Panel builders run contactor coils and small controls at 24 V AC, but their cabinets are fed with 380 to 420 V. They need a single-phase control transformer with separate windings. It is screwed to the cabinet's mounting plate, wired on site with a screwdriver and left alone for years. Several contactors may pull in together, so the output has to hold up during short overloads. The cabinet supplies the breaker, the protective conductor and protection against dust and water.

A failed unit is replaced whole. About 20,000 are wanted a year, and buyers compare mainly on price.

| Need | Target or limit |
|---|---|
| Supply | 380 to 420 V, 50/60 Hz |
| Output | 400 VA continuous, 600 VA while contactors pull in |
| Voltage at the coils | 20.4 to 26.4 V, from no load to 600 VA |
| Cooling | free air in the cabinet, 40 °C |
| Creepage between mains and 24 V windings | at least 8 mm (IEC 61558) |
| Size | at most 135 wide × 120 deep × 135 mm high |
| Mass | at most 6.5 kg |
| Fixing | four M5 tapped holes on 90 × 86 mm |
| Wires, earth included | up to 4 mm², 60 N pull (IEC 60999-1) |
| Screwdriver push on a terminal | 50 N |
| Terminal openings | keep out a 12 mm finger |
| Earth connection to core | at most 0.1 Ω |
| Works cost | at most €40 |

**Design reasoning**

**What the contactors ask**

At 24 V, 400 VA is 16.7 A and 600 VA is 25 A. The supply spans 40 V. Taps at 380, 400 and 420 V leave it at most 10 V from the nearest tap, so the coil voltage shifts by about 2.6%. The rest of the 20.4 to 26.4 V window is for the drop under load.

**Fitting 400 VA into the space**

| Choice | Option | Result |
|---|---|---|
| Core | EI 120, 65 mm stack | 120 mm wide, chosen |
| | EI 105 | window 919 mm² against 1,200, so at the same fill it needs 32 cm² of iron and a 97 mm stack; with 20 mm of flange and terminals at each end it is 137 mm deep, over the limit |
| | Toroid | lighter, but each turn is threaded through the ring and it needs its own mount and terminal carrier; loses on cost |
| Windings | secondary over primary | leakage reactance about 0.01 Ω at the secondary, chosen |
| | side by side | about 0.15 Ω, or 3.7 V at 25 A; at a low power factor this can use up the margin above 20.4 V |
| Wire clamp | rising cage | clamp force closes in metal, chosen |
| | screw and plate carried by the housing | about 830 N would rest on polyamide, which creeps |

The EI outline also suits the price. Two E leaves cut tip to tip leave window pieces of 20 × 120 mm, which are the I leaves.

**Turns, iron and copper**

The tongue is 40 × 65 mm. At 95% fill that is 24.7 cm² of iron. With 524 turns at 400 V and 50 Hz, the flux density is 400 / (4.44 × 50 × 524 × 0.00247) = 1.39 T. The other taps lie at 498 and 550 turns.

The secondary's 33 turns give 400 × 33/524 = 25.2 V open. Wire of 0.67 mm carries 1.17 A on the lowest tap, or 3.3 A/mm². Wire of 2.5 mm carries 16.7 A at 3.4 A/mm².

At 100 °C, 127 m of primary wire has 8.3 Ω and 9.3 m of secondary wire 0.043 Ω. Seen from the secondary that is 0.076 Ω. The output is then 23.9 V at 400 VA.

**Keeping mains away from 24 V**

Both windings stop 4 mm short of the flanges, and adhesive tape fills the margins so that no end turn can slip. Three wraps of film, 0.4 mm in all, run between the windings over the full 55.2 mm. Creepage round the film's edge is 4 + 0.4 + 4 = 8.4 mm.

Mains terminals stand at the front and 24 V terminals at the rear. Pole 2 stays unconnected, so a spare pole lies between 0 V and 380 V. The 400 and 420 V leads cross the part-filled ninth layer on film pads. This costs a 1.3 mm bow at the coil's front.

**A terminal that spares its plastic**

An M3 screw stands on a copper bar and draws a steel cage up under the wire, 4 mm in eight turns. At 0.5 N·m the force is about 0.5 / (0.2 × 0.003) = 830 N. It closes through screw, cage, wire and bar. The cage opening is 3.5 mm wide and 4.15 mm high, and a tongue under its floor shuts the entry when the cage is up.

The bar's blade is 3.2 × 1.5 mm, which gives 3.5 A/mm² at 16.7 A. Its lower end is a stepped fork. The thick wire wedges in the first taper and a doubled thin wire in the second, so both hold still for soldering. The 0 V and 420 V ends are single and must first be folded double.

The housings have split feet that snap into pockets in the bobbin. There are ten pockets a side; five are used in front and two at the rear.

**Earthing without a shorted turn**

The two stacks are welded together along their outer sides only, in grooves 1 mm deep. A rivet right through the stack would close a turn with the left seam. The earth rivet is therefore 16 mm long and enters the core by 13.3 mm. A toothed washer under the tab bites bare steel, because this spot is plugged during varnishing.

A 60 N pull on the earth wire, 14.1 mm below the rivet, levers over the washer's edge at 5.5 mm: 60 × 19.6 / 5.5 = about 210 N at the rivet's axis. A 100 N push along the earth screw, 13.2 mm from the tab's mid-plane at the washer's lower edge, gives more: 100 × 13.2 / 5.5 = 240 N.

**Pieces at 20,000 a year**

| Piece | Material | Process and what it asks |
|---|---|---|
| E and I stacks | M400-50A, 0.5 mm | blanked and interlocked; one outline per stack |
| Foot | DC01, 1.5 mm | pressed to a hat; slots pierced last to keep their centres |
| Bobbin | PA6-GF30 V0 | injection moulded with two slides; 0.5° draft, comb open to the slides |
| Windings | enamelled copper | layer wound; rounded tube corners |
| Barrier, margins, wrap | polyester film and tape | wound on; even build |
| Housings | PA6 V0 | injection moulded; cage hollows open downward |
| Seven bars | copper ETP | progressive die, tinned; both bends one way |
| Seven cages | DC01, 1 mm | blanked, folded, tapped, case-hardened |
| Seven terminal screws | 23MnB4 | cold headed, thread rolled |
| Earth tab, saddle | S355, DC01 | progressive dies |
| Earth rivet | C10C | cold headed, knurl rolled, case-hardened |
| Label | polyester film | die cut |

The M4 earth screw, its spring washer and the toothed washer are bought.

**Varnish first, terminals after**

1. Weld the E stack to the foot's ears.
2. Wind the bobbin, lower it onto the centre leg, add the I stack and weld both sides.
3. Test, plug the earth point, then impregnate and bake the unit. No terminal meets varnish.
4. Press the earth rivet through tab and washer.
5. Hold the bars in a comb jig, solder the leads and inspect them in the open. Slide the cages on.
6. Push the housings down over the cages until they catch, then withdraw the jig sideways.
7. Drive in the terminal screws, add the earth clamp, test and label.

**Check against the brief**

The model below doesn't yet have the changes asked for under creepage and for the cage floor, and can't be released without them.

| Target | Verdict |
|---|---|
| Supply | met by three taps; flux is highest with 390 V on the 380 V tap, 390 / (4.44 × 50 × 498 × 0.00247) = 1.43 T at 50 Hz, and a sixth lower at 60 Hz |
| 400 VA continuous at 40 °C | to be tested; 22 W in copper and 15 W in iron over roughly 0.05 m² suggests a rise near 60 K |
| 20.4 to 26.4 V | met by calculation: 25.8 V open with 390 V on the 380 V tap; 22.7 V at 25 A with 390 V on the 400 V tap |
| Creepage 8 mm | between the windings met at nominal sizes only, 8.4 mm round the film's edge: 0.2 mm lost at each margin uses up the excess, so film width and winding edges need limits that keep 8 mm; missed at the leads, which pass that edge and rely on their sleeves: the mains leads 4 + 0.4 = 4.4 mm from the 24 V winding, the 24 V leads 2.65 + 0.4 + 4 = 7.05 mm from the mains winding. All need sleeves that count as reinforced insulation by themselves, from winding to fork; their fit in margin and comb has to be checked |
| Size | met, 122 × 105 × 118 mm over ears, flanges and terminals |
| Mass | met, about 5.7 kg: core 4.5, copper 0.8, the rest 0.4 |
| Fixing | met; slots 5.8 × 8 mm on 90 × 86 mm |
| 4 mm² wires, 60 N | they fit; pull to be tested, with the rivet's hold in the leaves |
| 50 N push | to be tested; only about 8 MPa on the screw head's seat, but the push acts 6.8 mm in front of the bobbin's ledge and loads the snap feet |
| 12 mm finger | to be tested; wire entries are 4.2 mm wide and screw bores 4.5 mm; the gaps under the housings need the probe |
| Earth 0.1 Ω | to be tested |
| €40 | not costed; the EI leaves, bobbin winding, plain steel grade and snap-in housings serve it |

Weak spots:
- The unit is not short-circuit-proof and relies on the cabinet's breaker.
- The short rivet still lets a small current circulate with the seam, an estimated 0.4 W.
- A solid wire at full torque bends the cage floor to about 400 MPa, above soft DC01's yield. This stays open: the hardening must be specified to carry that stress, or the floor made thicker, before cage and lapped roof get their torque test.
- The earth tab overhangs the front left fixing slot. That screw needs a hexagon head and a spanner from the side.

design.py (build123d, millimetres) builds the pieces and their assembly, and ends with product, the parts list, where each made piece names the folder of its shop programs. Its other words: bodies: what moves as one, the first standing still; joins: how the copies of a body hold; joints: a tree, each at 0 in the pose drawn; after: joints that move first; stops: copies that meet at the end of a range; couples: gears, screws, belts and cables; order: each copy with the way it comes from, and how far; show: about six seconds of the product at work; stands: false if it is held, hung or bolted down; mounted: what a wall, door or bench holds; comes_out: pulls right out; in_place: wound, tied or threaded where it sits; yearly: how many are made in a year; spec: the ratings, loads, sizes and flows of such a product; tools: tool points with their payload; harnesses: wires and cables with their ends, holds and runs, cut to length; tolerances: datums, sizes and fits that matter, by piece.

FILE: design.py
"""Single-phase control transformer, 400 VA, 380-400-420 V to 24 V, on a welded EI 120 core."""
from math import cos, radians, sin, tan

from build123d import *


UP = (Align.CENTER, Align.CENTER, Align.MIN)
DOWN = (Align.CENTER, Align.CENTER, Align.MAX)
DRAFT = 0.5
SLOPE = tan(radians(DRAFT))

# Core: EI 120 of IEC 60740-1, tongue 40, windows 20 x 60
CORE_W, STACK = 120, 65
LEG, TONGUE, WINDOW_H = CORE_W / 6, CORE_W / 3, CORE_W / 2
CORE_H = WINDOW_H + 2 * LEG
FACE = STACK / 2
CORE_HOLE = 6.1
HOLE_X, HOLE_Z = (CORE_W - LEG) / 2, (CORE_H - LEG) / 2
SEAM_R, SEAM_DEPTH, BEAD_R = 7, 1, 4  # an even bead, without its end crater

# Foot: four slots for M5 screws on 90 x 86
FOOT_W, FOOT_L, FOOT_H, FOOT_T, FOOT_BEND = 111, 102, 6, 1.5, 60
DECK_Y = 32
HEEL_Y = DECK_Y + (FOOT_H - FOOT_T) / tan(radians(FOOT_BEND))
FIX_X, FIX_Y, FIX_W, FIX_L = 90, 86, 5.8, 8
VENT_X, VENT_W, VENT_FROM, VENT_TO = 26.5, 13, 29, 37
EAR_X, EAR_FROM, EAR_TO = 61, 19, 29.5
FOOT_CORNER = 1

# Bobbin: bore 40.5 x 65.5 at its waist, for EI 120 on a stack of 65
PITCH, POCKETS = 7.5, 10
BOBBIN_H, BORE_PLAY = WINDOW_H - 0.4, 0.5
TUBE_X, TUBE_Y, TUBE_R = TONGUE / 2 + 2, FACE + 1.7, 1.5
FLANGE_X, FLANGE_Y, FLANGE_T, FLANGE_R = 39.6, FACE + 20, 2.2, 9
COMB_SLOT, FINGER_R, RIM_R = 4, 1.5, 1
WALL_W, SEAT = 76, BOBBIN_H / 2 + 19.2
LEDGE_Y, LEDGE_H = FACE + 5.7, 10
POCKET_Y, POCKET_W, POCKET_NECK, POCKET_T = FACE + 3.25, 6, 4.6, 2.9
RIB_T, RIB_H, RIB_Y = 1.3, 3, FACE + 18

# Coil, from the tube outward
# Primary: eight layers end at the top in the 380 V tap; the leads of the part-filled ninth cross it on film pads, in a bow at the front
PRIMARY_BUILD, TAP_BOW, BARRIER_BUILD, SECONDARY_BUILD, WRAP_BUILD = 6.4, 1.3, 0.4, 5.3, 0.3
SECONDARY_FROM = PRIMARY_BUILD + BARRIER_BUILD
FILM_H, MARGIN = BOBBIN_H - 2 * FLANGE_T, 4  # tape fills the margins: 8.4 of creepage round the barrier
WINDING_H = FILM_H - 2 * MARGIN
PRIMARY_TURNS, PRIMARY_WIRE, PRIMARY_AMPS = {380: 498, 400: 524, 420: 550}, 0.67, 1.17  # amps on the lowest tap
SECONDARY_TURNS, SECONDARY_WIRE, SECONDARY_AMPS = 33, 2.5, 16.7
PRIMARY_ENDS, PRIMARY_PASSAGE = {1: 0.8} | dict.fromkeys((3, 4, 5), PRIMARY_BUILD), 3  # pole: how far from the tube its lead rises
SECONDARY_ENDS, SECONDARY_PASSAGE = dict.fromkeys((6, 7), SECONDARY_FROM + 3.9), 4.4

# Terminals: y from the screw's axis, z from the top of the bobbin's ledge
SCREW_Y = FACE + 12.5
FRONT, BACK, BRIM = -6.5, SCREW_Y - LEDGE_Y - 0.15, 9.6
SIDE_PLAY, PLUG_PLAY, CATCH_PLAY = 0.05, 0.1, 0.2
SKIRT, HEEL, SHOULDER, EAVE, TOP = -15.5, -11, 8.5, 10.5, 13.5
SKIRT_T, INSTEP, BRIDGE, EDGE_R = 1.2, (1.5, -12.2), 2.8, 0.8
DIMPLE_D, DIMPLE_DEPTH, DIMPLE_Z = 1.8, 2.4, 7.5
TOWER_D, HEAD_BORE = 6.4, 4.5
SHANK_BORE, NIB_GAP, NIB_LEVELS = 3.3, 4, (10.7, 12.9)
ENTRY_W, ENTRY_H, ENTRY_Z = 4.2, 8.8, -2
WELL_W, WELL_L, WELL_Y, WELL_DEPTH = 4.4, 2.8, 4.4, 5.5
ROOM_W, ROOM_L, ROOF, SOLDER_ROOF, RAMP = 6.1, 6.2, 7, -6.7, 2.2
BARB, LEAD_IN, SPLIT_W, SPLIT_Z = 0.65, 2.2, 1.8, -3
PLUG_FRONT, PLUG_BACK = SCREW_Y - POCKET_Y - POCKET_T / 2 + PLUG_PLAY, SCREW_Y - POCKET_Y + POCKET_T / 2 - PLUG_PLAY
DOVETAIL_W, DOVETAIL_H, DOVETAIL_L, DOVETAIL_Z = 2, 0.7, 3, 8.8
BAR_T, BAR_R, BAR_W, BLADE_W, BAR_BARB = 1.5, 1.2, 5, 3.2, 0.55
BAR_TOP, BAR_BACK, BAR_SHOULDER, BAR_CATCH, BARB_L = 0.2, 5.6, -2.8, -6, 1.4
BLADE_TIP, TAIL_TIP, TAIL_Z = -2.7, -2, -9.2
FORK_R, THIN_SEAT, THICK_SEAT = 0.6, 1.9, -0.2
PRONG = [(1.45, TAIL_TIP), (1.2, 0.3), (0.7, 1.1), (FORK_R, THIN_SEAT)]  # inner edge of the fork
CAGE_W, CAGE_L, CAGE_T, CAGE_R, LAP_GAP, OPENING = 5.5, 5.5, 1, 0.5, 0.3, 4  # takes 4 mm2
CORNER_GAP = 0.15  # the blade stops in the cage's bends
CAGE_FLOOR, CAGE_ROOF = BAR_TOP - BAR_T - OPENING - CORNER_GAP, BAR_TOP + CORNER_GAP
CAGE_TOP = CAGE_ROOF + 2 * CAGE_T + LAP_GAP
GUARD_W, GUARD_L, GUARD_Y = 2.4, 4.4, -3.8
SCREW_D, SCREW_PITCH, SCREW_L, SCREW_POINT, HEAD_D, HEAD_H, SLOT_W, SLOT_H = 3, 0.5, 8, 0.4, 4.3, 2, 0.7, 1
HEAD_SEAT = BAR_TOP + SCREW_L

# Earth tab
TAB_W, TAB_T, TAB_TOP, TAB_KNEE, TAB_ARM, TAB_BEND, TAB_CORNER = 11, 2, 6, 7.5, 16.5, 52, 1
EARTH_D, EARTH_PITCH, EARTH_L, EARTH_AT, COLLAR_H = 4, 0.7, 10, 12, 1.7
PIP_D, PIP_H, PIP_AT = 2, 0.5, 4.5
CLAMP_L, CLAMP_T, CLAMP_R, CLAMP_KNEE, CLAMP_LIP, CLAMP_BEND, CLAMP_HOLE = 9, 0.8, 0.5, 4.5, 1.25, 45, 4.3
CLAMP_RISE = CLAMP_LIP * sin(radians(CLAMP_BEND)) - CLAMP_T / 2 * (1 - cos(radians(CLAMP_BEND)))
RIVET_HEAD, RIVET_RIM, RIVET_DOME, RIVET_RING, RING_H, RIVET_H, RIVET_BORE = 9.5, 0.5, 6, 5, 0.4, 1.8, 2.8
RIVET_D, RIVET_L, RIVET_POINT, RIVET_HOLLOW = 6.2, 16, 0.6, 4  # the shank has a straight knurl, DIN 82 RAA 0.5
EARTH_HEAD, EARTH_HEAD_H = 8, 2.4
TOOTHED_D, TOOTHED_BORE, TOOTHED_T, SPRING_D, SPRING_T = 11, 6.4, 0.7, 7.6, 0.9

LABEL_W, LABEL_L, LABEL_T, LABEL_R = 80, 30, 0.1, 2


def bent(points, thickness, radius):
    """Section of a bent strip, from the corners of its middle line."""
    with BuildSketch() as section:
        with BuildLine():
            FilletPolyline(*points, radius=radius + thickness / 2)
        trace(line_width=thickness)
    return section.sketch


def crowned(x, y, radius):
    """Rounded rectangle whose sides have draft both ways from y = 0."""
    end = x - y * SLOPE
    with BuildSketch() as outline:
        Polygon((x, 0), (end, y), (-end, y), (-x, 0), (-end, -y), (end, -y), align=None)
        fillet([v for v in outline.vertices() if abs(v.Y) > 1], radius)
    return outline.sketch


def stack(keep):
    with BuildPart() as core:  # 0.5 leaves with interlocks, drawn as one solid
        with BuildSketch(Plane.XZ):
            Rectangle(CORE_W, CORE_H)
            # a shallow groove at each side holds the lip that is melted into the seam
            with GridLocations(CORE_W + 2 * (SEAM_R - SEAM_DEPTH), 0, 2, 1):
                with Locations((0, WINDOW_H / 2)):
                    Circle(SEAM_R, mode=Mode.SUBTRACT)
            with GridLocations(CORE_W - 2 * BEAD_R - 0.4, 0, 2, 1):
                with Locations((0, WINDOW_H / 2)):
                    Circle(BEAD_R)
            with GridLocations(TONGUE + LEG, 0, 2, 1):
                Rectangle(LEG, WINDOW_H, mode=Mode.SUBTRACT)
            with GridLocations(2 * HOLE_X, 2 * HOLE_Z, 2, 2):
                Circle(CORE_HOLE / 2, mode=Mode.SUBTRACT)
        extrude(amount=FACE, both=True)
        split(bisect_by=Plane.XY.offset(WINDOW_H / 2), keep=keep)
    return core.part


def make_e_stack():
    return stack(Keep.BOTTOM)


def make_i_stack():
    return stack(Keep.TOP)


def foot_line():
    half = [(DECK_Y, FOOT_H - FOOT_T / 2), (HEEL_Y, FOOT_T / 2), (FOOT_L / 2, FOOT_T / 2)]
    return [(-y, z) for y, z in half[::-1]] + half


def make_foot():
    section = bent(foot_line(), FOOT_T, FOOT_T)
    with BuildPart() as foot:
        with BuildSketch(Plane.YZ):
            add(section)
        extrude(amount=EAR_X, both=True)
        with BuildSketch() as plan:
            Rectangle(FOOT_W, FOOT_L)
            with GridLocations(0, EAR_FROM + EAR_TO, 1, 2):  # ears, welded to the core's corners; the beads aren't drawn
                Rectangle(2 * EAR_X, EAR_TO - EAR_FROM)
            with GridLocations(2 * VENT_X, VENT_FROM + VENT_TO, 2, 2):
                Rectangle(VENT_W, VENT_TO - VENT_FROM, mode=Mode.SUBTRACT)
            fillet(plan.vertices(), FOOT_CORNER)
            with GridLocations(FIX_X, FIX_Y, 2, 2):
                SlotOverall(FIX_L, FIX_W, rotation=90, mode=Mode.SUBTRACT)
        extrude(amount=FOOT_H, mode=Mode.INTERSECT)
    return foot.part


def make_bobbin():
    end = BOBBIN_H / 2
    flange, tube = crowned(FLANGE_X, FLANGE_Y, FLANGE_R), crowned(TUBE_X, TUBE_Y, TUBE_R)
    with BuildPart() as rib:
        with BuildSketch(Plane.XZ.offset(TUBE_Y)):
            with Locations((0, end - 1)):
                Rectangle(RIB_T, SEAT - LEDGE_H - end + 2, align=(Align.CENTER, Align.MIN))
        extrude(amount=RIB_Y - TUBE_Y, taper=DRAFT)
        with BuildSketch(Plane.YZ):
            Polygon((-LEDGE_Y, SEAT), (-RIB_Y, SEAT), (-RIB_Y, end - 0.3), (-LEDGE_Y, end + RIB_H), align=None)
        extrude(amount=RIB_T, both=True, mode=Mode.SUBTRACT)
    with BuildPart() as pocket:  # narrows downward, and leaves a shoulder beside each rib
        with BuildSketch():
            Rectangle(POCKET_W, POCKET_T)
        with BuildSketch(Plane.XY.offset(-LEDGE_H)):
            Rectangle(POCKET_NECK, POCKET_T - 2 * LEDGE_H * SLOPE)
        loft(ruled=True)
    with BuildPart() as carrier:  # wall, ledge and ribs that carry the terminals
        with BuildSketch(Plane.XZ.offset(FACE)) as wall:
            with Locations((0, SEAT)):
                Rectangle(WALL_W, SEAT - end + 1, align=(Align.CENTER, Align.MAX))
            fillet(wall.vertices().group_by(Axis.Y)[-1], 1)
        extrude(amount=LEDGE_Y - FACE, taper=DRAFT)
        with BuildSketch(Plane.YZ):
            Polygon((-TUBE_Y, 0), (-TUBE_Y, SEAT - LEDGE_H), (-LEDGE_Y, SEAT - LEDGE_H + 0.1), (-LEDGE_Y, 0), align=None)
            Polygon((0, 0), (0, SEAT), (-FACE - BORE_PLAY / 2 - SEAT * SLOPE, SEAT), (-FACE - BORE_PLAY / 2, 0), align=None)
        extrude(amount=WALL_W, both=True, mode=Mode.SUBTRACT)
        with GridLocations(PITCH, 0, POCKETS - 1, 1):
            add(rib.part)
        with Locations((0, -POCKET_Y, SEAT)), GridLocations(PITCH, 0, POCKETS, 1):
            add(pocket.part, mode=Mode.SUBTRACT)
    with BuildPart() as bobbin:
        with BuildSketch():
            add(flange)
            split(bisect_by=Plane.XZ)
        extrude(amount=end, both=True)
        inner, fall = end - FLANGE_T, FLANGE_Y * SLOPE
        with BuildSketch(Plane.YZ):  # the winding space, and draft on the fingers
            Polygon((0, -inner), (0, inner), (-FLANGE_Y, inner + fall), (-FLANGE_Y, -inner - fall), align=None)
            Polygon((-TUBE_Y, end), (-FLANGE_Y, end), (-FLANGE_Y, end - 0.2), align=None)
        extrude(amount=FLANGE_X, both=True, mode=Mode.SUBTRACT)
        cheeks = [f for f in bobbin.faces() if f.normal_at().Z * f.center().Z < -inner / 2]
        fillet([e for f in cheeks for e in f.edges() if e.center().Y < -1], RIM_R)  # the wire runs over these rims
        with BuildSketch() as comb:
            add(flange)
            with Locations((0, -FLANGE_Y)), GridLocations(PITCH, 0, POCKETS - 2, 1):
                Trapezoid(COMB_SLOT, FLANGE_Y - TUBE_Y, 90 - DRAFT, align=(Align.CENTER, Align.MIN), mode=Mode.SUBTRACT)
            fillet(comb.vertices().group_by(Axis.Y)[0].sort_by(Axis.X)[1:-1], FINGER_R)
        with BuildSketch(Plane.XY.offset(-end)):
            add(flange)
        extrude(amount=end, mode=Mode.INTERSECT)
        with BuildSketch():
            add(tube)
            split(bisect_by=Plane.XZ)
        extrude(amount=end, both=True)
        add(carrier.part)
        mirror(about=Plane.XZ)  # the rear is like the front
        for side in (1, -1):
            with BuildSketch(Plane.XY.offset(side * end)):
                Rectangle(TONGUE + BORE_PLAY + BOBBIN_H * SLOPE, STACK + BORE_PLAY + BOBBIN_H * SLOPE)
            extrude(amount=-side * end, taper=DRAFT, mode=Mode.SUBTRACT)
    return bobbin.part


def girth(build):
    """Outline of the coil at so much build over the tube."""
    x, y = TUBE_X - TUBE_R, TUBE_Y - TUBE_R
    with BuildSketch() as outline:
        with BuildLine():
            Polyline((x, -y), (x, y), (-x, y), (-x, -y), close=not build)
            if build:
                ThreePointArc((-x, -y), (0, -y - TAP_BOW), (x, -y))
        make_face()
        offset(amount=TUBE_R + build)
    return outline.sketch


def layer(under, build, height, ends=(), passage=0):
    outside, inside = girth(under + build), girth(under)
    with BuildPart() as ring:
        with BuildSketch():
            add(outside)
            add(inside, mode=Mode.SUBTRACT)
            for pole in ends:  # sleeved leads lie between the turns of tape
                with Locations((lead_start(pole).X, lead_start(pole).Y)):
                    Circle(passage / 2, mode=Mode.SUBTRACT)
        extrude(amount=height / 2, both=True)
    return ring.part


def make_primary_winding():
    return layer(0, PRIMARY_BUILD, WINDING_H)


def make_lower_primary_margin():
    return layer(0, PRIMARY_BUILD, MARGIN)


def make_upper_primary_margin():
    return layer(0, PRIMARY_BUILD, MARGIN, PRIMARY_ENDS, PRIMARY_PASSAGE)


def make_barrier():
    return layer(PRIMARY_BUILD, BARRIER_BUILD, FILM_H)


def make_secondary_winding():
    return layer(SECONDARY_FROM, SECONDARY_BUILD, WINDING_H)


def make_lower_secondary_margin():
    return layer(SECONDARY_FROM, SECONDARY_BUILD, MARGIN)


def make_upper_secondary_margin():
    return layer(SECONDARY_FROM, SECONDARY_BUILD, MARGIN, SECONDARY_ENDS, SECONDARY_PASSAGE)


def make_outer_wrap():
    return layer(SECONDARY_FROM + SECONDARY_BUILD, WRAP_BUILD, FILM_H)


def pole_room():
    """The hollow of one pole, open downward."""
    groove = BAR_BACK + 0.2
    with BuildPart() as room:
        for width, front, back, roof in ((ROOM_W, FRONT + SKIRT_T, BAR_BACK - 1, SOLDER_ROOF),  # solder tail
                                         (ROOM_W, -ROOM_L / 2, ROOM_L / 2, ROOF),  # cage
                                         (GUARD_W + 0.7, GUARD_Y - CAGE_T / 2 - 0.4, 0, CAGE_FLOOR),  # its guard
                                         (BLADE_W + 0.7, 0, groove, ROOF),  # blade
                                         (BAR_W + 0.4, groove - BAR_T - 0.4, groove, BAR_SHOULDER)):  # the bar's leg
            with BuildSketch(Plane.XY.offset(SKIRT)):
                with Locations((0, (front + back) / 2)):
                    Rectangle(width, back - front)
            extrude(amount=roof - SKIRT, taper=DRAFT)
            if roof == SOLDER_ROOF:  # a ramp leads the cage in
                chamfer(room.edges().group_by(Axis.Z)[-1].sort_by(Axis.Y)[0], RAMP)
    return room.part


def barb_window():
    """For the bar's barb. One a pole, so that the windows of neighbours lie a pitch apart."""
    with BuildPart() as window:
        with Locations((BAR_W / 2 + 0.1, BAR_BACK - BAR_T - 0.1, BAR_CATCH - CATCH_PLAY)):
            Box(BAR_BARB, LEDGE_H, BARB_L + 2 * CATCH_PLAY, align=Align.MIN)
    return window.part


def housing_plan(poles):
    right = [(poles * PITCH / 2 - SIDE_PLAY - abs(y) * SLOPE, y) for y in (FRONT, 0, PLUG_BACK)]
    return right + [(-x, y) for x, y in right[::-1]]


def housing(poles):
    room, window = pole_room(), barb_window()
    root, neck, catch = POCKET_W / 2 - PLUG_PLAY, POCKET_NECK / 2 - PLUG_PLAY, -LEDGE_H - CATCH_PLAY
    tip = catch - LEAD_IN
    with BuildPart() as plug:  # fills a pocket of the bobbin to its end; the barbs face sideways, so that tipping frees neither
        with BuildSketch(Plane.YZ):
            Polygon((PLUG_FRONT, 0), (PLUG_FRONT - tip * SLOPE, tip), (PLUG_BACK + tip * SLOPE, tip), (PLUG_BACK, 0), align=None)
        extrude(amount=root, both=True)
        with BuildSketch(Plane.XZ):
            Polygon((0, 0), (0, tip), (neck - 0.3, tip), (neck + BARB, catch - 0.5), (neck + BARB, catch), (neck, catch), (root, 0), align=None)
            mirror(about=Plane.YZ)
            SlotCenterPoint((0, tip), (0, SPLIT_Z), SPLIT_W, mode=Mode.SUBTRACT)
        extrude(amount=-PLUG_BACK, mode=Mode.INTERSECT)
    with BuildPart() as entry:  # funnel for the wire
        with BuildSketch(Plane.XZ.offset(-FRONT)):
            with Locations((0, ENTRY_Z)):
                Rectangle(ENTRY_W, ENTRY_H)
        with BuildSketch(Plane.XZ.offset(CAGE_L / 2)):
            with Locations((0, CAGE_FLOOR + OPENING / 2)):
                Rectangle(CAGE_W - 2 * CAGE_T, OPENING)
        loft()
    # The seat takes the screwdriver's push. Turned on past open, the head passes the lower nibs, and the thread runs out under the upper ones.
    with BuildPart() as bore:
        with Locations((0, 0, ROOF)):
            Cylinder(SHANK_BORE / 2, HEAD_SEAT - ROOF, align=UP)
        with Locations((0, 0, HEAD_SEAT)):
            Cylinder(HEAD_BORE / 2, TOP - HEAD_SEAT, align=UP)
        with BuildSketch(Plane.YZ):
            for z in NIB_LEVELS:
                Polygon((HEAD_BORE / 2, z - 0.3), (HEAD_BORE / 2, z + 0.6), (NIB_GAP / 2, z), align=None)
            mirror(about=Plane.YZ)
        extrude(amount=HEAD_BORE, both=True, mode=Mode.SUBTRACT)
    with BuildPart() as block:
        with BuildSketch(Plane.YZ) as side:
            rounded = (BACK, BRIDGE + 0.1), (BRIM, TOP), (FRONT, SHOULDER)
            Polygon((FRONT, SKIRT), (FRONT + SKIRT_T, SKIRT), INSTEP, (BACK - 0.1, HEEL), (BACK, 0), (PLUG_BACK, 0), (PLUG_BACK, BRIDGE), rounded[0],
                    (BACK, EAVE), (BRIM, EAVE + 0.1), rounded[1], (0, TOP), (0, SHOULDER + 0.1), rounded[2], align=None)
            fillet([side.vertices().sort_by_distance(corner)[0] for corner in rounded], EDGE_R)
        extrude(amount=poles * PITCH, both=True)
        with BuildSketch(Plane.XY.offset(SKIRT)):
            Polygon(*housing_plan(poles), align=None)
        extrude(amount=TOP - SKIRT, mode=Mode.INTERSECT)
        with GridLocations(PITCH, 0, poles, 1):
            with Locations((0, 0, SHOULDER)):
                Cylinder(TOWER_D / 2, TOP - SHOULDER, align=UP)
            for hollow in (bore.part, room, entry.part, window):
                add(hollow, mode=Mode.SUBTRACT)
            add(plug.part)
        with BuildSketch(Plane.XY.offset(TOP)):  # wells for marker tags
            with Locations((0, WELL_Y)), GridLocations(PITCH, 0, poles, 1):
                Rectangle(WELL_W, WELL_L)
        extrude(amount=-WELL_DEPTH, taper=1, mode=Mode.SUBTRACT)
    return block.part


def dovetail(x, play):
    """Section of the key that ties the single housing to its left neighbour, at their joint."""
    with BuildSketch() as section:
        with Locations((x - DOVETAIL_H - play, DOVETAIL_Z)):
            Trapezoid(DOVETAIL_W + 3 * play, DOVETAIL_H + play + 2 * SIDE_PLAY, 60, rotation=-90, align=(Align.CENTER, Align.MIN))
    return section.sketch


def make_double_housing():
    body, groove = housing(2), dovetail(PITCH, 0.1)
    with BuildPart() as block:
        add(body)
        with BuildSketch(Plane.XZ.offset(-BACK)):  # cores out the partition
            with Locations((0, DIMPLE_Z)):
                Circle(DIMPLE_D / 2)
        extrude(amount=DIMPLE_DEPTH, mode=Mode.SUBTRACT)
        with BuildSketch(Plane.XZ.offset(-BACK)):
            add(groove)
        extrude(amount=BACK, taper=DRAFT, mode=Mode.SUBTRACT)
    return block.part


def make_single_housing():
    body, key = housing(1), dovetail(-PITCH / 2, 0)
    with BuildPart() as block:
        add(body)
        with BuildSketch(Plane.XZ):
            add(key)
        extrude(amount=-DOVETAIL_L)
    return block.part


def bar_line():
    top, back, tail = BAR_TOP - BAR_T / 2, BAR_BACK - BAR_T / 2, TAIL_Z + BAR_T / 2
    return [(TAIL_TIP, tail), (back, tail), (back, top), (BLADE_TIP, top)]


def make_terminal_bar():
    section = bent(bar_line(), BAR_T, BAR_R)
    right = [(BAR_W / 2, TAIL_Z), (BAR_W / 2, BAR_SHOULDER), (BLADE_W / 2, BAR_SHOULDER), (BLADE_W / 2, BAR_TOP)]
    with BuildPart() as bar:
        with BuildSketch(Plane.YZ):
            add(section)
        extrude(amount=BAR_W, both=True)
        with BuildSketch(Plane.XZ):
            Polygon(*right, *[(-x, z) for x, z in right[::-1]], align=None)
            Polygon((BAR_W / 2, BAR_CATCH), (BAR_W / 2 + BAR_BARB, BAR_CATCH), (BAR_W / 2, BAR_CATCH + BARB_L), align=None)
        extrude(amount=BACK, both=True, mode=Mode.INTERSECT)
        with BuildSketch(Plane.XY.offset(TAIL_Z)):  # stepped fork: the thick wire wedges in its first taper, a doubled thin one in its second
            Polygon(*PRONG, *[(-x, y) for x, y in PRONG[::-1]], align=None)
            with Locations((0, THIN_SEAT)):
                Circle(FORK_R)
        extrude(amount=BAR_T, mode=Mode.SUBTRACT)
    return bar.part


def cage_line():
    side, floor, lower, upper = (CAGE_W - CAGE_T) / 2, CAGE_FLOOR - CAGE_T / 2, CAGE_ROOF + CAGE_T / 2, CAGE_TOP - CAGE_T / 2
    return [(CAGE_W / 2 - CAGE_T - 0.05, lower), (-side, lower), (-side, floor), (side, floor), (side, upper), (-CAGE_W / 2, upper)]


def guard_line():
    floor = CAGE_FLOOR - CAGE_T / 2
    return [(0, floor), (GUARD_Y, floor), (GUARD_Y, floor - GUARD_L)]


def make_terminal_cage():
    frame, guard = bent(cage_line(), CAGE_T, CAGE_R), bent(guard_line(), CAGE_T, CAGE_R)
    with BuildPart() as cage:  # folded strip; the thread runs through both lapped ends, which spring and lock the screw
        with BuildSketch(Plane.XZ):
            add(frame)
        extrude(amount=CAGE_L / 2, both=True)
        with BuildSketch(Plane.YZ):  # the guard shuts the entry under the raised cage
            add(guard)
        extrude(amount=GUARD_W / 2, both=True)
        Cylinder(SCREW_D / 2, CAGE_TOP, align=UP, mode=Mode.SUBTRACT)  # M3
    return cage.part


def make_terminal_screw():
    with BuildPart() as screw:
        Cylinder(SCREW_D / 2, SCREW_L, align=UP)
        chamfer(screw.edges().sort_by(Axis.Z)[0], SCREW_POINT)
        with Locations((0, 0, SCREW_L)):
            Cylinder(HEAD_D / 2, HEAD_H, align=UP)
        with Locations((0, 0, SCREW_L + HEAD_H)):
            Box(HEAD_D, SLOT_W, SLOT_H, align=DOWN, mode=Mode.SUBTRACT)
    return screw.part


def on_arm(distance):
    """A place on the upper face of the earth tab's arm."""
    return Pos(0, -TAB_KNEE, TAB_T / 2) * Rot(-TAB_BEND, 0, 0) * Pos(0, -distance, TAB_T / 2)


def tab_line():
    tip = (-TAB_KNEE - TAB_ARM * cos(radians(TAB_BEND)), TAB_T / 2 + TAB_ARM * sin(radians(TAB_BEND)))
    return [tip, (-TAB_KNEE, TAB_T / 2), (TAB_TOP, TAB_T / 2)]


def make_earth_tab():
    section = bent(tab_line(), TAB_T, TAB_T)
    with BuildPart() as tab:
        with BuildSketch(Plane.YZ):
            add(section)
        extrude(amount=TAB_W / 2, both=True)
        ends = tab.faces().filter_by(GeomType.PLANE).sort_by(SortBy.AREA)[:2]
        fillet([e for face in ends for e in face.edges().sort_by(SortBy.LENGTH)[:2]], TAB_CORNER)
        Cylinder(CORE_HOLE / 2, TAB_T, align=UP, mode=Mode.SUBTRACT)
        with Locations(on_arm(EARTH_AT)):  # drawn collar, tapped M4
            Cylinder((EARTH_D + TAB_T) / 2, TAB_T + COLLAR_H, align=DOWN)
            Cylinder(EARTH_D / 2, TAB_T + COLLAR_H, align=DOWN, mode=Mode.SUBTRACT)
        with Locations(on_arm(PIP_AT)):
            Cylinder(PIP_D / 2, PIP_H, align=UP)
            with Locations((0, 0, -TAB_T)):
                Cylinder(PIP_D / 2, PIP_H, align=UP, mode=Mode.SUBTRACT)
    return tab.part


def clamp_line():
    x, z = CLAMP_KNEE + CLAMP_LIP * cos(radians(CLAMP_BEND)), CLAMP_T / 2 - CLAMP_LIP * sin(radians(CLAMP_BEND))
    return [(-x, z), (-CLAMP_KNEE, CLAMP_T / 2), (CLAMP_KNEE, CLAMP_T / 2), (x, z)]


def make_earth_clamp():
    section = bent(clamp_line(), CLAMP_T, CLAMP_R)
    with BuildPart() as clamp:  # a saddle: its side lips keep a 4 mm2 wire beside the screw
        with BuildSketch(Plane.XZ):
            add(section)
        extrude(amount=CLAMP_L / 2, both=True)
        Cylinder(CLAMP_HOLE / 2, CLAMP_T, align=UP, mode=Mode.SUBTRACT)
    return clamp.part


def rivet_head():
    """From the shank round the dome to the floor of the hollow."""
    rim, ring, floor = (RIVET_HEAD / 2, RIVET_RIM), (RIVET_RING / 2 + 0.2, RIVET_H - RING_H), RIVET_H - RIVET_HOLLOW
    with BuildLine() as head:
        Polyline((RIVET_D / 2, 0), (RIVET_HEAD / 2, 0), rim)
        RadiusArc(rim, ring, -RIVET_DOME)
        Polyline(ring, (RIVET_RING / 2, RIVET_H), (RIVET_BORE / 2, RIVET_H), (RIVET_BORE / 2, floor), (0, floor))
    return head.line


def make_earth_rivet():
    head = rivet_head()
    with BuildPart() as rivet:  # a drive rivet in the front leaves only: right through, it would close a shorted turn with the seam
        with BuildSketch(Plane.XZ):  # its hard knurl bites into tab and leaves, and is drawn plain
            with BuildLine():
                add(head)
                Polyline((0, RIVET_H - RIVET_HOLLOW), (0, -RIVET_L), (RIVET_D / 2, -RIVET_L), (RIVET_D / 2, 0))
            make_face()
        revolve(axis=Axis.Z)
        chamfer(rivet.edges().filter_by(GeomType.CIRCLE).sort_by(Axis.Z)[0], RIVET_POINT)
    return rivet.part


def make_rating_label():
    with BuildPart() as label:
        with BuildSketch():
            RectangleRounded(LABEL_W, LABEL_L, LABEL_R)
        extrude(amount=LABEL_T)
    return label.part


def make_earth_screw():
    with BuildPart() as screw:  # ISO 1580 M4
        Cylinder(EARTH_HEAD / 2, EARTH_HEAD_H, align=UP)
        fillet(screw.edges().sort_by(Axis.Z)[-1], EARTH_HEAD_H / 2)
        Cylinder(EARTH_D / 2, EARTH_L, align=DOWN)
        with Locations((0, 0, EARTH_HEAD_H)):
            Box(EARTH_HEAD, 1.2, 1.1, rotation=(0, 0, 45), align=DOWN, mode=Mode.SUBTRACT)
    return screw.part


def make_toothed_washer():
    with BuildPart() as washer:  # DIN 6797 A 6.4, pressed flat by the rivet; its teeth keep the tab from turning
        with BuildSketch():
            Circle(TOOTHED_D / 2)
            Circle(TOOTHED_BORE / 2, mode=Mode.SUBTRACT)
            with PolarLocations(TOOTHED_D / 2, 8):
                Rectangle(2.4, 1.6, mode=Mode.SUBTRACT)
        extrude(amount=TOOTHED_T)
    return washer.part


def make_spring_washer():
    with BuildPart() as washer:  # DIN 127 B 4, pressed flat
        Cylinder(SPRING_D / 2, SPRING_T, align=UP)
        Hole(EARTH_D / 2 + 0.05)
        with Locations(Location((SPRING_D / 2, 0, SPRING_T / 2), (30, 0, 0))):
            Box(SPRING_D / 2, 0.3, 4 * SPRING_T, mode=Mode.SUBTRACT)
    return washer.part


# Places
CORE_Z = FOOT_H + CORE_H / 2
COIL_Z = CORE_Z - (WINDOW_H - BOBBIN_H) / 2
TERMINAL_Z = COIL_Z + SEAT
FRONT_ROW = Pos(0, -SCREW_Y, TERMINAL_Z)
REAR_ROW = Rot(0, 0, 180) * FRONT_ROW
POLES = [FRONT_ROW * Pos((n - 2.5) * PITCH, 0, 0) for n in range(5)] + [REAR_ROW * Pos((n - 0.5) * PITCH, 0, 0) for n in range(2)]
EARTH_HOLE = Pos(-HOLE_X, -FACE, CORE_Z + HOLE_Z) * Rot(90, 0, 0)
TAB = EARTH_HOLE * Pos(0, 0, TOOTHED_T)
CLAMP = TAB * on_arm(EARTH_AT) * Pos(0, 0, CLAMP_RISE)
MARGIN_Z = (WINDING_H + MARGIN) / 2


def lead_start(pole):
    """Where the lead of a pole leaves its winding."""
    return (POLES[pole - 1] * Pos(0, SCREW_Y - TUBE_Y - (PRIMARY_ENDS | SECONDARY_ENDS)[pole], WINDING_H / 2 - SEAT)).position


if __name__ == "__main__":
    double, bar, cage, screw = make_double_housing(), make_terminal_bar(), make_terminal_cage(), make_terminal_screw()
    assembly = Compound(children=[
        Location((0, 0, 0)) * make_foot(),  # Foot-1
        Location((0, 0, CORE_Z)) * make_e_stack(),  # E stack-1
        Location((0, 0, CORE_Z)) * make_i_stack(),  # I stack-1
        Location((0, 0, COIL_Z)) * make_bobbin(),  # Bobbin-1
        Location((0, 0, COIL_Z)) * make_primary_winding(),  # Primary winding-1
        Location((0, 0, COIL_Z - MARGIN_Z)) * make_lower_primary_margin(),  # Lower primary margin-1
        Location((0, 0, COIL_Z + MARGIN_Z)) * make_upper_primary_margin(),  # Upper primary margin-1
        Location((0, 0, COIL_Z)) * make_barrier(),  # Barrier-1
        Location((0, 0, COIL_Z)) * make_secondary_winding(),  # Secondary winding-1
        Location((0, 0, COIL_Z - MARGIN_Z)) * make_lower_secondary_margin(),  # Lower secondary margin-1
        Location((0, 0, COIL_Z + MARGIN_Z)) * make_upper_secondary_margin(),  # Upper secondary margin-1
        Location((0, 0, COIL_Z)) * make_outer_wrap(),  # Outer wrap-1
        *[place * double for place in (FRONT_ROW * Pos(-2 * PITCH, 0, 0), FRONT_ROW, REAR_ROW)],  # Double housing
        FRONT_ROW * Pos(1.5 * PITCH, 0, 0) * make_single_housing(),  # Single housing-1
        *[place * bar for place in POLES],  # Terminal bar
        *[place * cage for place in POLES],  # Terminal cage
        *[place * Pos(0, 0, BAR_TOP) * screw for place in POLES],  # Terminal screw
        EARTH_HOLE * make_toothed_washer(),  # Toothed washer-1
        TAB * make_earth_tab(),  # Earth tab-1
        TAB * Pos(0, 0, TAB_T) * make_earth_rivet(),  # Earth rivet-1
        CLAMP * make_earth_clamp(),  # Earth clamp-1
        CLAMP * Pos(0, 0, CLAMP_T) * make_spring_washer(),  # Spring washer-1
        CLAMP * Pos(0, 0, CLAMP_T + SPRING_T) * make_earth_screw(),  # Earth screw-1
        Location((0, 0, FOOT_H + CORE_H)) * make_rating_label(),  # Rating label-1
    ])

BLOCKS = {"Double housing-1": (1, 2), "Double housing-2": (3, 4), "Single housing-1": (5,), "Double housing-3": (6, 7)}
NUMBERS = range(1, len(POLES) + 1)
SHUT = 360 * OPENING / SCREW_PITCH
EARTH_AXIS = [0, -cos(radians(TAB_BEND)), sin(radians(TAB_BEND))]
EARTH_TURNS, EARTH_OUT = 6, 13  # turns to take a wire, and to leave the thread
WOUND_ON = {"Lower primary margin-1": "Bobbin-1", "Upper primary margin-1": "Bobbin-1", "Primary winding-1": "Bobbin-1", "Barrier-1": "Primary winding-1",
            "Lower secondary margin-1": "Barrier-1", "Upper secondary margin-1": "Barrier-1", "Secondary winding-1": "Barrier-1", "Outer wrap-1": "Secondary winding-1"}


def lead(net, pole, winding, seat, length, wire, amps):
    """A winding's sleeved end, from its layer up through margin and comb to the fork of its bar."""
    fork = (POLES[pole - 1] * Pos(0, seat, TAIL_Z)).position
    return {"name": f"Lead {net}", "after": f"Terminal bar-{pole}",
            "ends": {"coil": {"on": winding, "by": "lead", "at": lead_start(pole), "out": [0, 0, 1]},
                     "fork": {"on": f"Terminal bar-{pole}", "by": "solder", "at": fork, "out": [0, 0, -1]}},
            "runs": [["coil", length, "fork"]], "wires": [[net, "coil.1", "fork.1", wire, amps]]}


product = {
    "name": "Single-phase control transformer 400 VA, 400/24 V",
    "yearly": 20000,
    "pieces": {
        "Foot": {"folder": "foot", "material": "steel DC01", "finish": "#3a3634 paint"},
        "E stack": {"folder": "e_stack", "material": "electrical steel M400-50A", "finish": "#716f6c paint"},
        "I stack": {"folder": "i_stack", "material": "electrical steel M400-50A", "finish": "#716f6c paint"},
        "Bobbin": {"folder": "bobbin", "material": "PA6-GF30 V0", "finish": "#cfc6a0 plastic"},
        "Primary winding": {"folder": "primary_winding", "material": "copper winding", "finish": "copper"},
        "Barrier": {"folder": "barrier", "material": "insulation winding", "finish": "#e6e0c8 plastic"},
        "Secondary winding": {"folder": "secondary_winding", "material": "copper winding", "finish": "copper"},
        **{f"{end} {winding} margin": {"folder": f"{end.lower()}_{winding}_margin", "material": "insulation winding", "finish": "#e6e0c8 plastic"}
           for winding in ("primary", "secondary") for end in ("Lower", "Upper")},
        "Outer wrap": {"folder": "outer_wrap", "material": "insulation winding", "finish": "#110d0c plastic"},
        "Double housing": {"folder": "double_housing", "material": "PA6 V0", "finish": "#d6d9de plastic"},
        "Single housing": {"folder": "single_housing", "material": "PA6 V0", "finish": "#d6d9de plastic"},
        "Terminal bar": {"folder": "terminal_bar", "material": "copper ETP", "finish": "tin"},
        "Terminal cage": {"folder": "terminal_cage", "material": "steel DC01", "finish": "zinc steel",
                          "threads": [{"male": False, "d": SCREW_D, "pitch": SCREW_PITCH, "from": [0, 0, CAGE_ROOF], "to": [0, 0, CAGE_TOP]}]},
        "Terminal screw": {"folder": "terminal_screw", "material": "bolt steel 23MnB4", "finish": "zinc steel",
                           "threads": [{"male": True, "d": SCREW_D, "pitch": SCREW_PITCH, "from": [0, 0, 0], "to": [0, 0, SCREW_L - 1.5 * SCREW_PITCH]}]},
        "Earth tab": {"folder": "earth_tab", "material": "structural steel S355", "finish": "zinc steel"},
        "Earth rivet": {"folder": "earth_rivet", "material": "cold-heading steel C10C", "finish": "zinc steel"},
        "Earth clamp": {"folder": "earth_clamp", "material": "steel DC01", "finish": "copper"},
        "Rating label": {"folder": "rating_label", "material": "polyester film", "finish": "#c2c3ca plastic"},
        "Earth screw": {"bought": f"slotted pan head screw M{EARTH_D} x {EARTH_L}, ISO 1580, copper plated", "material": "steel", "finish": "copper", "grams": 1.7,
                        "threads": [{"male": True, "d": EARTH_D, "pitch": EARTH_PITCH, "from": [0, 0, 0], "to": [0, 0, -EARTH_L]}]},
        "Spring washer": {"bought": "spring lock washer M4, DIN 127 B, 4.1 x 7.6 x 0.9", "material": "spring steel", "finish": "zinc steel", "grams": 0.2},
        "Toothed washer": {"bought": "toothed lock washer M6, DIN 6797 A, 6.4 x 11 x 0.7", "material": "spring steel", "finish": "zinc steel", "grams": 0.2},
    },
    "bodies": {"frame": ["Foot-1"], "earth screw": ["Earth screw-1"], "earth clamp": ["Earth clamp-1", "Spring washer-1"],
               **{f"{part} {n}": [f"Terminal {part}-{n}"] for n in NUMBERS for part in ("screw", "cage")}},
    "joins": [["E stack-1", "Foot-1", "weld"], ["I stack-1", "E stack-1", "weld"],  # TIG without filler, on the outer sides only; the centre leg just butts
              ["Bobbin-1", "E stack-1", "glue"], *[[copy, base, "glue"] for copy, base in WOUND_ON.items()],  # impregnating varnish
              ["Rating label-1", "I stack-1", "glue"],  # self-adhesive
              ["Earth rivet-1", "I stack-1", "press"], ["Earth rivet-1", "Earth tab-1", "press"],  # knurled, and pressed in until the toothed washer is flat
              *[[block, "Bobbin-1", "snap"] for block in BLOCKS],
              *[[f"Terminal bar-{n}", block, "snap"] for block, poles in BLOCKS.items() for n in poles]],  # by the barb in its window
    # A terminal screw snaps in past its housing's nibs, and its self-locking thread keeps the setting.
    "joints": [*[{"name": f"screw {n}", "type": "hinge", "on": "frame", "moves": f"screw {n}", "at": (POLES[n - 1] * Pos(0, 0, EAVE - 1)).position,
                  "axis": [0, 0, -1], "range": [0, SHUT]} for n in NUMBERS],
               *[{"name": f"cage {n}", "type": "slide", "on": "frame", "moves": f"cage {n}", "at": POLES[n - 1].position,
                  "axis": [0, 0, 1], "range": [0, OPENING]} for n in NUMBERS],
               {"name": "earth screw", "type": "screw", "on": "frame", "moves": "earth screw", "at": CLAMP.position, "axis": EARTH_AXIS,
                "pitch": EARTH_PITCH, "range": [0, 360 * EARTH_OUT], "comes_out": True},
               # Saddle and washer are loose on the screw: the wire lifts them, and they come off with it
               {"name": "earth clamp", "type": "slide", "on": "frame", "moves": "earth clamp", "at": CLAMP.position, "axis": EARTH_AXIS,
                "range": [0, EARTH_PITCH * EARTH_TURNS], "after": {"earth screw": 360 * EARTH_TURNS}}],
    "couples": [{"follows": f"cage {n}", "drive": f"screw {n}", "ratio": SCREW_PITCH / 360, "between": [f"Terminal cage-{n}", f"Terminal screw-{n}"]} for n in NUMBERS],
    "stops": [*[{"joint": f"cage {n}", "at": at, "between": [f"Terminal cage-{n}", f"Terminal bar-{n}"]} for n in NUMBERS for at in (0, OPENING)],
              {"joint": "earth clamp", "at": 0, "between": ["Earth clamp-1", "Earth tab-1"]},
              {"joint": "earth clamp", "at": EARTH_PITCH * EARTH_TURNS, "between": ["Spring washer-1", "Earth screw-1"]}],
    "harnesses": [lead("0V", 1, "Primary winding-1", THIN_SEAT, 19, "0.35 mm2 PTFE 600 V red", PRIMARY_AMPS),  # pole 2 is a spare, with no lead
                  *[lead(f"{volts}V", pole, "Primary winding-1", THIN_SEAT, 16, "0.35 mm2 PTFE 600 V red", PRIMARY_AMPS) for pole, volts in enumerate(PRIMARY_TURNS, 3)],
                  *[lead(net, pole, "Secondary winding-1", THICK_SEAT, 15.5, "5 mm2 PTFE red", SECONDARY_AMPS) for pole, net in ((6, "S0V"), (7, "S24V"))]],
    "order": [{"put": ["Foot-1"]},
              {"put": ["E stack-1"], "from": [0, 0, 1], "travel": 20},
              {"group": "coil", "steps": [{"put": ["Bobbin-1"]}, *[{"put": [copy], "in_place": "wound"} for copy in WOUND_ON]]},
              {"put": ["@coil"], "from": [0, 0, 1], "travel": 70},
              {"put": ["I stack-1"], "from": [0, 0, 1], "travel": 30},
              # Core, foot and coil are now impregnated and baked as one, the earth point plugged; no terminal meets the varnish.
              *[{"put": [name], "from": [0, -1, 0], "travel": 80} for name in ("Toothed washer-1", "Earth tab-1", "Earth rivet-1")],
              # A comb jig holds the bare bars by their tails. The leads are stripped, wedged in, soldered, trimmed and inspected in the open.
              *[{"put": [f"Terminal {part}-{n}"], "from": -POLES[n - 1].y_axis.direction, "travel": 20} for part in ("bar", "cage") for n in NUMBERS],
              # One push takes each housing down over its cages and into the bobbin; the jig then leaves sideways beneath them.
              {"group": "tap block", "steps": [{"put": ["Double housing-2"]}, {"put": ["Single housing-1"], "from": [0, 1, 0], "travel": 20}]},
              *[{"put": [block], "from": [0, 0, 1], "travel": 35} for block in ("Double housing-1", "@tap block", "Double housing-3")],
              *[{"put": [f"Terminal screw-{n}"], "from": [0, 0, 1], "travel": 16} for n in NUMBERS],
              *[{"put": [name], "from": EARTH_AXIS, "travel": 20} for name in ("Earth clamp-1", "Spring washer-1", "Earth screw-1")],
              {"put": ["Rating label-1"], "from": [0, 0, 1], "travel": 20}],
    "show": [{"move": {"earth screw": 360 * EARTH_TURNS}, "seconds": 1}, {"move": {"earth clamp": EARTH_PITCH * EARTH_TURNS}, "seconds": 0.5},
             {"move": {"earth clamp": 0}, "seconds": 0.5}, {"move": {"earth screw": 0}, "seconds": 1},
             {"move": {"screw 1": SHUT, "screw 4": SHUT}, "seconds": 1.5}, {"move": {"screw 6": SHUT, "screw 7": SHUT}, "seconds": 1.5}],
    "tolerances": {"Earth rivet": {"features": [{"at": [RIVET_D / 2, 0, -RIVET_L / 2], "size": [0, 0.1]}]}},  # over the knurl's crests
    "stands": False, "mounted": ["Foot-1"],  # screwed to the cabinet's plate
    # Not short-circuit-proof: the cabinet supplies the breaker, and the protective conductor for the earth tab.
    "spec": {"volts": 400, "amps": PRIMARY_AMPS, "hz": 50, "watts": 400, "watts_lost": 37, "ka": 0.35, "bil_kv": 4, "cooling": "AN", "ip": 0,
             "grams": 5700, "size": [122, 105, 118], "swap": {"pull": [0, 0, 1], "grip": "I stack-1", "live": False, "tools": True},
             "loads": [*[{"on": copy, "newtons": 60, "way": [0, y, 0]} for copy, y in (("Terminal bar-5", -1), ("Terminal bar-6", 1), ("Earth tab-1", -1))],  # pull on a 4 mm2 wire
                       {"on": "Terminal screw-5", "newtons": 50, "way": [0, 0, -1]}, {"joint": "screw 5", "newton_metres": 0.5},  # a screwdriver
                       {"on": "Earth tab-1", "newtons": 100, "way": [-v for v in EARTH_AXIS], "at": CLAMP.position}],
             "mates": [["E stack-1", "EI core 120"], ["Bobbin-1", "EI bobbin 120"], ["Foot-1", f"holes {FIX_X}x{FIX_Y}"]],
             "work": [{"drive": "screw 1", "by": "hand", "out": "cage 1", "travel": OPENING}]},
}
